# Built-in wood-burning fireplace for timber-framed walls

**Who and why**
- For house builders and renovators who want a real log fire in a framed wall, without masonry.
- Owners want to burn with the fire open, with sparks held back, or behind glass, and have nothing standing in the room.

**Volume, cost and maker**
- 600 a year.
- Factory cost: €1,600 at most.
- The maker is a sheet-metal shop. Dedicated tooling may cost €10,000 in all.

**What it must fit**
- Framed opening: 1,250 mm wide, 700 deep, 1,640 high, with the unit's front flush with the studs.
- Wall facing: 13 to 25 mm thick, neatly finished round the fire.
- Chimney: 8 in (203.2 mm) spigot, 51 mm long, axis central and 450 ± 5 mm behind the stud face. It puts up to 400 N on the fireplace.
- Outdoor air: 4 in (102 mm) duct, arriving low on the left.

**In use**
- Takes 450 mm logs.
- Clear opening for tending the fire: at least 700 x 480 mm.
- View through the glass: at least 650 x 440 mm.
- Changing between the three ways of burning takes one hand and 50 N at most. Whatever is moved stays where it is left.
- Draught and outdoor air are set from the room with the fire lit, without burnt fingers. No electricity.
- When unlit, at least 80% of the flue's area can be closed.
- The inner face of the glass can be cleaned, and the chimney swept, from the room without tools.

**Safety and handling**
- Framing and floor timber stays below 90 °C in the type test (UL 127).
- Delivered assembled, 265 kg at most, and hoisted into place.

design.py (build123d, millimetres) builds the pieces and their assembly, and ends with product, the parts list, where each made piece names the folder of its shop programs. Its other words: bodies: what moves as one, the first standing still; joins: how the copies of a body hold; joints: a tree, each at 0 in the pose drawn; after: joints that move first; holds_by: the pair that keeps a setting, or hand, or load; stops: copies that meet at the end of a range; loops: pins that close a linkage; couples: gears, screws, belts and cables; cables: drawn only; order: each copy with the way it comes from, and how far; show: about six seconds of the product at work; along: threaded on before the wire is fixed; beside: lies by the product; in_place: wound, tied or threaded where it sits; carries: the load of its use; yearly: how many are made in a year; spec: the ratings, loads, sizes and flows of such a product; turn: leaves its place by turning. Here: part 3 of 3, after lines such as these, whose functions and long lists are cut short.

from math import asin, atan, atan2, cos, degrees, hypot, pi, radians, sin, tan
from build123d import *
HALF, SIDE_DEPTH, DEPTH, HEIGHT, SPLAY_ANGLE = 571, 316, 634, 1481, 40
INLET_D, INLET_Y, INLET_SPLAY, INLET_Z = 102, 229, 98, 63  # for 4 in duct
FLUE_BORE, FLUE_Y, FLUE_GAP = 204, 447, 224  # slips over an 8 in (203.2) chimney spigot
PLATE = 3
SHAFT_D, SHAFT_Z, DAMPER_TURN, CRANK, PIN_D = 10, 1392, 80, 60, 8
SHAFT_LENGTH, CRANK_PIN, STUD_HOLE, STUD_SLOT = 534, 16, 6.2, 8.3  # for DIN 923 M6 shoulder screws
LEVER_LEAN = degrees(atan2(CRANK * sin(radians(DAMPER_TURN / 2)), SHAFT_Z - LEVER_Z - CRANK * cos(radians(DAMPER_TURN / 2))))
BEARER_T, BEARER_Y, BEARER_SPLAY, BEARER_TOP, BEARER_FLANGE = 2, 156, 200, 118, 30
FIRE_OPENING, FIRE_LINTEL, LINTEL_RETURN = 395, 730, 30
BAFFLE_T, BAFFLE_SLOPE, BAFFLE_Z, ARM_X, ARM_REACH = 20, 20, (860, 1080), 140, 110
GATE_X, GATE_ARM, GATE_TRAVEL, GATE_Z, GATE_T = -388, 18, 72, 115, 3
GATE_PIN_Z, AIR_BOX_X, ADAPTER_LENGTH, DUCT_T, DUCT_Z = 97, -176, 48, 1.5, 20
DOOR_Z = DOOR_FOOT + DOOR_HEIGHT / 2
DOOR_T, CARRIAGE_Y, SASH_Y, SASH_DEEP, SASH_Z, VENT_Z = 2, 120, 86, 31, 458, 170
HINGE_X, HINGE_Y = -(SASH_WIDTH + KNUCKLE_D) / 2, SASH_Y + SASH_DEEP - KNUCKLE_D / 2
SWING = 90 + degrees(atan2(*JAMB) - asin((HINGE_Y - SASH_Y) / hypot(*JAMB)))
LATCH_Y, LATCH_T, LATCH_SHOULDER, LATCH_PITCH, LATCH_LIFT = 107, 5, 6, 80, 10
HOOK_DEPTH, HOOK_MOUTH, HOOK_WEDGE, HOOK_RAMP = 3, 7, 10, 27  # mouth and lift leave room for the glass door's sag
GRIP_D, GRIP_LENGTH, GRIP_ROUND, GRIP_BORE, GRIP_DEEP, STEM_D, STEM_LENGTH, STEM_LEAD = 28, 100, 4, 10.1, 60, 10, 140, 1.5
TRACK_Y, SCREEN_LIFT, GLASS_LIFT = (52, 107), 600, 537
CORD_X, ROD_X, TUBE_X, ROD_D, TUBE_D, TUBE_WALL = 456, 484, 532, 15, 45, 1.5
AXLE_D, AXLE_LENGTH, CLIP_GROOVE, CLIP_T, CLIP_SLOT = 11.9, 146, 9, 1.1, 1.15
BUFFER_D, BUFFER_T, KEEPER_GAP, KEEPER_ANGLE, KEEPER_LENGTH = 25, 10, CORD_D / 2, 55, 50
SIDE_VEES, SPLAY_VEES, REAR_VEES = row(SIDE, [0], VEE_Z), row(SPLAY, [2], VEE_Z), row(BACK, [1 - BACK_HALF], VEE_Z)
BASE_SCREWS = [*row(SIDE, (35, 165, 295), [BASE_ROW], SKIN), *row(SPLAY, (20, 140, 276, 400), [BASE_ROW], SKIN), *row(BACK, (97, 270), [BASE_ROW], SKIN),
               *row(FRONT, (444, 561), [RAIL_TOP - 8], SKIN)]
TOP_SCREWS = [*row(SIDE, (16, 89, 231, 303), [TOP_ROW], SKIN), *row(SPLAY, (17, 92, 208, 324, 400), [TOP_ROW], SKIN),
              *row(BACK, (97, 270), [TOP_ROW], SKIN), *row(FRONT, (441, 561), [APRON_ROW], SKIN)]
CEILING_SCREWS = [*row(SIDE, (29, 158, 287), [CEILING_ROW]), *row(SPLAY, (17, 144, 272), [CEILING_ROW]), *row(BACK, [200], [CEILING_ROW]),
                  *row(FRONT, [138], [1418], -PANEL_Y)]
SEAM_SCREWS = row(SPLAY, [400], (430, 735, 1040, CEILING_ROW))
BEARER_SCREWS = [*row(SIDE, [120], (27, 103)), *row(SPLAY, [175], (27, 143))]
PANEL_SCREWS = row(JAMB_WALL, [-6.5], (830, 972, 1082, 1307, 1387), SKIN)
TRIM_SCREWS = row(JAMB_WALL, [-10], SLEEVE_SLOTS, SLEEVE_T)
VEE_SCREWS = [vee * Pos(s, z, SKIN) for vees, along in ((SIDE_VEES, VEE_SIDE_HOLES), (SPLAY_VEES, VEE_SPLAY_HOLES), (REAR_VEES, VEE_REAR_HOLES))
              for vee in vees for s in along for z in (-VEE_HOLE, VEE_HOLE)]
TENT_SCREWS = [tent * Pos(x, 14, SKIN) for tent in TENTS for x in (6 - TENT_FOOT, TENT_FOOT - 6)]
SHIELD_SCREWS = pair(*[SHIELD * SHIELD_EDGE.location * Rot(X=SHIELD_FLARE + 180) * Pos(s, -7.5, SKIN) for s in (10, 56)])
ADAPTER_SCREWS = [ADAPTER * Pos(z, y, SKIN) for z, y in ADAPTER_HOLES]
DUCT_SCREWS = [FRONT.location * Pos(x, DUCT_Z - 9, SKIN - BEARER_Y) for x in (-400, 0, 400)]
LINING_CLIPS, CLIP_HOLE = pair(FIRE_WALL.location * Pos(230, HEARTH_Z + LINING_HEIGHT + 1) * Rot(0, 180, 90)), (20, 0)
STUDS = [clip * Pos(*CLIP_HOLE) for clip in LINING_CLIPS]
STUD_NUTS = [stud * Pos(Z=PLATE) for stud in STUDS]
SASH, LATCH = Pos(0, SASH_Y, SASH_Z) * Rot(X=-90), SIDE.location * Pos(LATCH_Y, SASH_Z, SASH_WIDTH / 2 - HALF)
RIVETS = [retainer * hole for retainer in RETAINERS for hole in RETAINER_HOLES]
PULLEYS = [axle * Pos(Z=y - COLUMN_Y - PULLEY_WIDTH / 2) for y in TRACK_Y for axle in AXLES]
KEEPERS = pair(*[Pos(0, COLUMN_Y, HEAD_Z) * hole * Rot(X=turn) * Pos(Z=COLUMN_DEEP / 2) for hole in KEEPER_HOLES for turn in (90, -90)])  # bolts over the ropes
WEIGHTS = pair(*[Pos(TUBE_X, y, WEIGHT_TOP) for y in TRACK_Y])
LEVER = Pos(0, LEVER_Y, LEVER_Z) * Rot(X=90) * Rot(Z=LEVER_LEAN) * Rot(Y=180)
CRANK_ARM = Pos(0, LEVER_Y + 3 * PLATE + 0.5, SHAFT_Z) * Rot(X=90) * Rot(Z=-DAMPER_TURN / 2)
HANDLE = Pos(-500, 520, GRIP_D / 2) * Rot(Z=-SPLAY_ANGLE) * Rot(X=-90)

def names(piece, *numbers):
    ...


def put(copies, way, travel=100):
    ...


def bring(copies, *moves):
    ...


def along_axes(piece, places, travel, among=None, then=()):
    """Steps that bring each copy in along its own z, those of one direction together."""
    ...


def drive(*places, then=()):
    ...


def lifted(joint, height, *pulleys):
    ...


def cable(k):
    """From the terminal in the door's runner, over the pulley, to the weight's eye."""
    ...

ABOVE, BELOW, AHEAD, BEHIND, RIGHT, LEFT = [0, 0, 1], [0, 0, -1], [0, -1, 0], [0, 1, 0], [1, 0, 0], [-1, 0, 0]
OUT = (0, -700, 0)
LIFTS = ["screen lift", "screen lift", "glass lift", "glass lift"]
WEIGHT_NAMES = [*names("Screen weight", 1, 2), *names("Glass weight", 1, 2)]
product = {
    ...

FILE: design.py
    "joints": [
        {"name": "screen lift", "type": "slide", "on": "frame", "moves": "screen", "at": [ROD_X, TRACK_Y[0], DOOR_Z], "axis": ABOVE, "range": [0, SCREEN_LIFT]},
        {"name": "glass lift", "type": "slide", "on": "frame", "moves": "carriage", "at": [-ROD_X, TRACK_Y[1], DOOR_Z], "axis": ABOVE, "range": [0, GLASS_LIFT]},
        {"name": "swing", "type": "hinge", "on": "carriage", "moves": "glass door", "at": [HINGE_X, HINGE_Y, SASH_Z], "axis": BELOW, "range": [0, SWING],
         "after": {"screen lift": SCREEN_LIFT, "latch": LATCH_LIFT}, "holds_by": ["Latch-1", "Catch-1"]},
        {"name": "latch", "type": "slide", "on": "glass door", "moves": "latch", "at": list(LATCH.position), "axis": ABOVE, "range": [0, LATCH_LIFT], "holds_by": "hand"},
        {"name": "damper", "type": "hinge", "on": "frame", "moves": "damper", "at": [0, FLUE_Y, SHAFT_Z], "axis": AHEAD, "range": [0, DAMPER_TURN]},
        {"name": "damper lever", "type": "hinge", "on": "frame", "moves": "damper lever", "at": list(LEVER.position), "axis": BEHIND, "range": [0, 2 * LEVER_LEAN],
         "holds_by": ["Wave washer-1", "Damper lever-1"]},
        {"name": "air", "type": "slide", "on": "frame", "moves": "air gate", "at": [GATE_X, BEARER_Y, GATE_PIN_Z], "axis": RIGHT, "range": [0, GATE_TRAVEL],
         "holds_by": ["Washer-1", "Air gate-1"]},
        *[{"name": f"fall {k + 1}", "type": "slide", "on": "frame", "moves": f"weight {k + 1}", "at": list(WEIGHTS[k].position), "axis": BELOW,
           "range": [0, (SCREEN_LIFT, GLASS_LIFT)[k // 2]]} for k in range(4)],
        *[{"name": f"pulley {k + 1}", "type": "hinge", "on": "frame", "moves": f"pulley {k + 1}", "at": list(PULLEYS[k].position), "axis": (AHEAD, BEHIND)[1 - k % 2]} for k in range(4)],
    ],
    "stops": [
        {"joint": "screen lift", "at": 0, "between": ["Door pad-1", "Sill-1"]},
        {"joint": "screen lift", "at": SCREEN_LIFT, "between": ["Runner-1", "Buffer-1"]},
        {"joint": "glass lift", "at": 0, "between": ["Door pad-2", "Sill-1"]},
        {"joint": "glass lift", "at": GLASS_LIFT, "between": ["Runner-3", "Buffer-4"]},
        {"joint": "swing", "at": 0, "between": ["Glass frame-1", "Carriage-1"]},
        {"joint": "swing", "at": SWING, "between": ["Glass frame-1", "Trim face-1"]},
        *[{"joint": "latch", "at": at, "between": ["Latch-1", "Latch screw-1"]} for at in (0, LATCH_LIFT)],
        *[{"joint": "damper lever", "at": at, "between": ["Damper lever-1", "Lever stop-1"]} for at in (0, 2 * LEVER_LEAN)],
        *[{"joint": "air", "at": at, "between": ["Air gate-1", "Sill-1"]} for at in (0, GATE_TRAVEL)],
    ],
    "loops": [{"between": ["damper lever", "damper"], "type": "slot", "at": list((CRANK_ARM * Pos(0, -CRANK, 2.5 * PLATE + 0.5)).position), "axis": BEHIND,
               "along": list(Plane(LEVER).y_dir)}],
    "couples": [
        *[{"follows": f"fall {k + 1}", "drive": LIFTS[k], "ratio": 1, "cable": True} for k in range(4)],
    ],
    "cables": [cable(k) for k in range(4)],
    "order": [
        {"put": ["Base-1"]},
        *[{"group": f"column {k}", "steps": [{"put": [f"Column bracket-{k}"]}, put(names("Weight tube", k, k + 2), ABOVE, 30), put(f"Pin guide-{k}", RIGHT)]} for k in (1, 2)],
        {"group": "collar", "steps": [{"put": ["Flue collar-1"]}, put("Lifting eye-1, Lifting eye-2", ABOVE)]},
        {"group": "wrap", "steps": [{"put": ["Firebox wrap-1"]}, *[put(f"Stud-{k + 1}", -Plane(STUDS[k]).z_dir, 15) for k in (0, 1)],
                                    put("Baffle arm-1, Baffle arm-2, Baffle ledge-1, Baffle ledge-2", AHEAD)]},
        {"group": "core", "steps": [
            {"put": ["Firebox floor-1"]}, put(names("Clinch nut", 1, 2, 3, 4), BELOW, 10), put("Front bearer-1", BELOW),
            put("Air box-1", BEHIND, 450), put("Rear bearer-1", BEHIND, 200), put("@wrap", ABOVE), put("Firebox front-1", AHEAD), put("Sill-1", AHEAD), put("Hood-1", ABOVE), put("Hood roof-1", ABOVE),
            put("Hood side-1", RIGHT), put("Hood side-2", LEFT), put("@collar", ABOVE), put("Lever hanger-1", AHEAD), put("@column 1", AHEAD, 200), put("@column 2", AHEAD, 200),
            put("Column tie-1, Column tie-2", ABOVE, 450), put("Column bracket-3, Column bracket-4", ABOVE, 30),
            put("Crank-1", LEFT), put("Damper shaft-1", AHEAD, SHAFT_LENGTH + 10), put("Shaft washer-1, Crank pin-1", AHEAD, 20),
            bring("Damper plate-1", (0, 0, -900), OUT), put("Damper fin-1", ABOVE),
            put("Air gate-1", BELOW, 130), put("Washer-1, Washer-2", AHEAD, 3), put("Gate spring-1, Gate spring-2", AHEAD, 15),
            put("Gate screw-1, Gate screw-2", AHEAD, 30), bring(names("Lock nut", 4, 5), (0, 35, 0), (0, 0, -130)), put("Air duct-1", BELOW, 130), *drive(*DUCT_SCREWS)]},
        put("@core", ABOVE, 130), put("Lever tip-1", AHEAD, 60), {"put": ["Firebox blanket-1"], "in_place": "wound"}, put("Door seal-1", AHEAD),
        *[bring(f"Insulation strip-{k}", ((-60, 60)[1 - k % 2] if k < 7 else 0, 0, 21), OUT) for k in range(1, 10)],
        bring("Rear lining-1", (0, 0, 21), OUT), bring("Rear lining-2", OUT),
        bring("Side lining-1", (-60, 0, 21), OUT), bring("Side lining-2", (60, 0, 21), OUT),
        *along_axes("Lining clip", LINING_CLIPS, 80, then=[(0, 0, -100), OUT]), *along_axes("Nut", STUD_NUTS, 100, then=[(0, 0, -100), OUT]),
        *[bring(copy, (0, 0, 60), OUT) for copy in ("Floor board-1", "Right hearth-1", "Left hearth-1", "Andiron-1", "Andiron-2", "Ember guard-1")],
        bring(names("Andiron screw", 1, 2, 3, 4), (0, 0, 250), OUT),
        bring("Rear baffle-1", (0, -114, 42), (0, 0, -700), OUT),
        # The front baffle goes in aslant: its left end over the left ledge, then its right end up past the right one
        {**bring("Front baffle-1", (0, 0, -42), (60, 0, 0), (0, 0, -35), (-33, 30, -55), (0, 0, -76), (6, -13, -2), (1, -13, -9), (0, 0, -250), OUT),
         "turn": {"at": [FIRE_OPENING, 0, BAFFLE_Z[0] + 500], "axis": BEHIND, "angle": 4}},
        {"group": "pane", "steps": [{"put": ["Pane-1"]}, {"put": ["Glazing tape-1"], "in_place": "wound"}]},
        {"group": "glass door", "steps": [
            {"put": ["Glass frame-1"]}, put("Hinge knuckle-1, Hinge knuckle-2, Lock tongue-1", LEFT), put("@pane", BEHIND), put(names("Glass retainer", 1, 2, 3, 4), BEHIND),
            *along_axes("Rivet", RIVETS, 10), put("Latch-1", RIGHT), put("Latch screw-1, Latch screw-2", RIGHT, 20), put("Lock nut-2, Lock nut-3", LEFT, 10)]},
        {"group": "carriage", "steps": [
            {"put": ["Carriage-1"]}, put("Fork-3, Fork-4", RIGHT), put("Runner-3, Runner-4", LEFT), put("Hinge lug-1, Hinge lug-2, Catch-1, Handle socket-2", AHEAD),
            put("Guide bush-3, Guide bush-4", ABOVE, 30), put("Door pad-2", BELOW), bring("@glass door", (0, 0, HOOK_DEPTH + 1), (0, -100, 0)),
            bring(names("Hinge screw", 1, 2), (0, 0, 36), (0, -100, 0)),
            put("Cable terminal-3, Cable terminal-4", ABOVE), put("Nut-5, Nut-6", BELOW), put("Guide rod-3, Guide rod-4", ABOVE, 700), put("Buffer-3, Buffer-4", ABOVE)]},
        {"group": "screen", "steps": [
            {"put": ["Screen frame-1"]}, put("Fork-1, Fork-2", LEFT), put("Runner-1, Runner-2", RIGHT), put("Handle socket-1, Screen bead-1", BEHIND), put("Mesh-1", BEHIND),
            put("Guide bush-1, Guide bush-2", ABOVE, 30), put("Cable terminal-1, Cable terminal-2", ABOVE), put("Nut-3, Nut-4", BELOW), put("Guide rod-1, Guide rod-2", ABOVE, 700),
            put("Buffer-1, Buffer-2", ABOVE), put("Door pad-1", BELOW)]},
        put("@carriage", AHEAD, 200), put("@screen", AHEAD),
        bring(names("Rod bolt", 1, 3), (0, 0, -35), (200, -30, 0)), bring(names("Rod bolt", 2, 4), (0, 0, -35), (-200, -30, 0)),
        put(names("Rod bolt", 5, 6, 7, 8), ABOVE, 200),
        *[{"group": f"weight {k + 1}", "steps": [{"put": [WEIGHT_NAMES[k]]}, put(f"Eye bolt-{k + 1}", ABOVE, 20)]} for k in range(4)],
        *[put(f"@weight {k}", ABOVE, 850) for k in (1, 2, 3, 4)],
        *[{"group": f"pulley {k + 1}", "steps": [{"put": [f"Pulley-{k + 1}"]}, put(f"Pulley bush-{k + 1}", AHEAD, 30)]} for k in range(4)],
        *[put(f"@pulley {k}", ABOVE) for k in (1, 2, 3, 4)],
        put("Axle-1, Axle-2", AHEAD, AXLE_LENGTH + 10), put(names("E-clip", *range(1, 13)), LEFT, 20),
        put(names("Nut", *range(7, 15)), ABOVE, 40), *along_axes("Keeper bolt", KEEPERS, KEEPER_LENGTH + 5),
        {"group": "back", "steps": [{"put": ["Back-1"]}, put("Back insulation-1", AHEAD), put(names("Long screw", *range(1, 7)), BEHIND, 20)]},
        put("@back", ABOVE, HEIGHT), put("Right side-1, Left side-1", ABOVE, HEIGHT), *drive(*BASE_SCREWS, *SEAM_SCREWS, *BEARER_SCREWS),
        {"group": "front", "steps": [
            {"put": ["Middle panel-1"]}, put("Upper panel-1, Lower panel-1", AHEAD), put("Lever stop-1", BEHIND), put("Damper lever-1", Plane(LEVER).y_dir, 120),
            put("Wave washer-1", BEHIND, 10), put("Shim-1", BEHIND, 10), put("Lever screw-1", BEHIND, 20), bring("Lock nut-1", (0, -7.6, 0), (100, 0, 0))]},
        put("@front", AHEAD), *drive(*PANEL_SCREWS, then=[OUT]), put("Crank clip-1", ABOVE, 150),
        put("Ceiling-1", ABOVE), *drive(*CEILING_SCREWS), put("Top-1", ABOVE), *drive(*TOP_SCREWS),
        put("Grommet-1", RIGHT, 10), put("Grommet-2", LEFT, 10),
        {"group": "adapter", "steps": [{"put": ["Adapter flange-1"]}, put("Adapter sleeve-1", LEFT)]}, put("@adapter", LEFT), *drive(*ADAPTER_SCREWS),
        *along_axes("Side spacer", SIDE_VEES, 60), *along_axes("Splay spacer", SPLAY_VEES, 60), *along_axes("Rear spacer", REAR_VEES, 60), *drive(*VEE_SCREWS),
        put("Top spacer-1, Top spacer-2", ABOVE), *drive(*TENT_SCREWS), put("Heat shield-1", ABOVE), *drive(*SHIELD_SCREWS),
        {"group": "trim", "steps": [{"put": ["Trim face-1"]}, put("Trim sleeve-1", BEHIND), put("Trim head-1", BEHIND)]}, put("@trim", AHEAD), *drive(*TRIM_SCREWS, then=[OUT]),
        {"put": ["Handle grip-1"], "from": ABOVE, "travel": 50}, put("Handle stem-1", -Plane(HANDLE).z_dir, GRIP_DEEP + 5), put("Doorstop pin-1, Doorstop pin-2", ABOVE, 20),
    ],
    "show": [
        {"move": {"damper": DAMPER_TURN, "air": GATE_TRAVEL / 2}, "seconds": 1},
        {"move": lifted("screen lift", SCREEN_LIFT, 1, 2), "seconds": 1.2},
        {"move": lifted("glass lift", GLASS_LIFT, 3, 4), "seconds": 1.2},
        {"move": lifted("glass lift", 0, 3, 4), "seconds": 1},
        {"move": {"latch": LATCH_LIFT}, "seconds": 0.4},
        {"move": {"swing": 75}, "seconds": 1.4},
    ],
    "beside": ["Handle grip-1", "Handle stem-1", "Doorstop pin-1", "Doorstop pin-2"],
    "carries": [{"on": ["Flue collar-1"], "newtons": 400}],
    "spec": {
        "size": [1240, 702, 1628], "grams": 239000,
        "hot": {"Firebox wrap-1": 350, "Hood-1": 400, "Hood roof-1": 400},
        "work": [{"drive": "damper lever", "by": "finger", "out": "damper", "travel": DAMPER_TURN}],
        "loads": [{"joint": "screen lift", "newtons": 50}, {"joint": "glass lift", "newtons": 50}],
        "flows": [{"of": "smoke", "bar": 0, "in": [0, 300, 400], "out": [50, FLUE_Y - 30, HEIGHT - 20], "open": {"damper": DAMPER_TURN}},
                  {"of": "air", "bar": 0, "in": [10 - HALF, INLET_Y, INLET_Z], "out": [50, FLUE_Y - 30, HEIGHT - 20], "open": {"air": 0, "damper": DAMPER_TURN}}],
    },
}
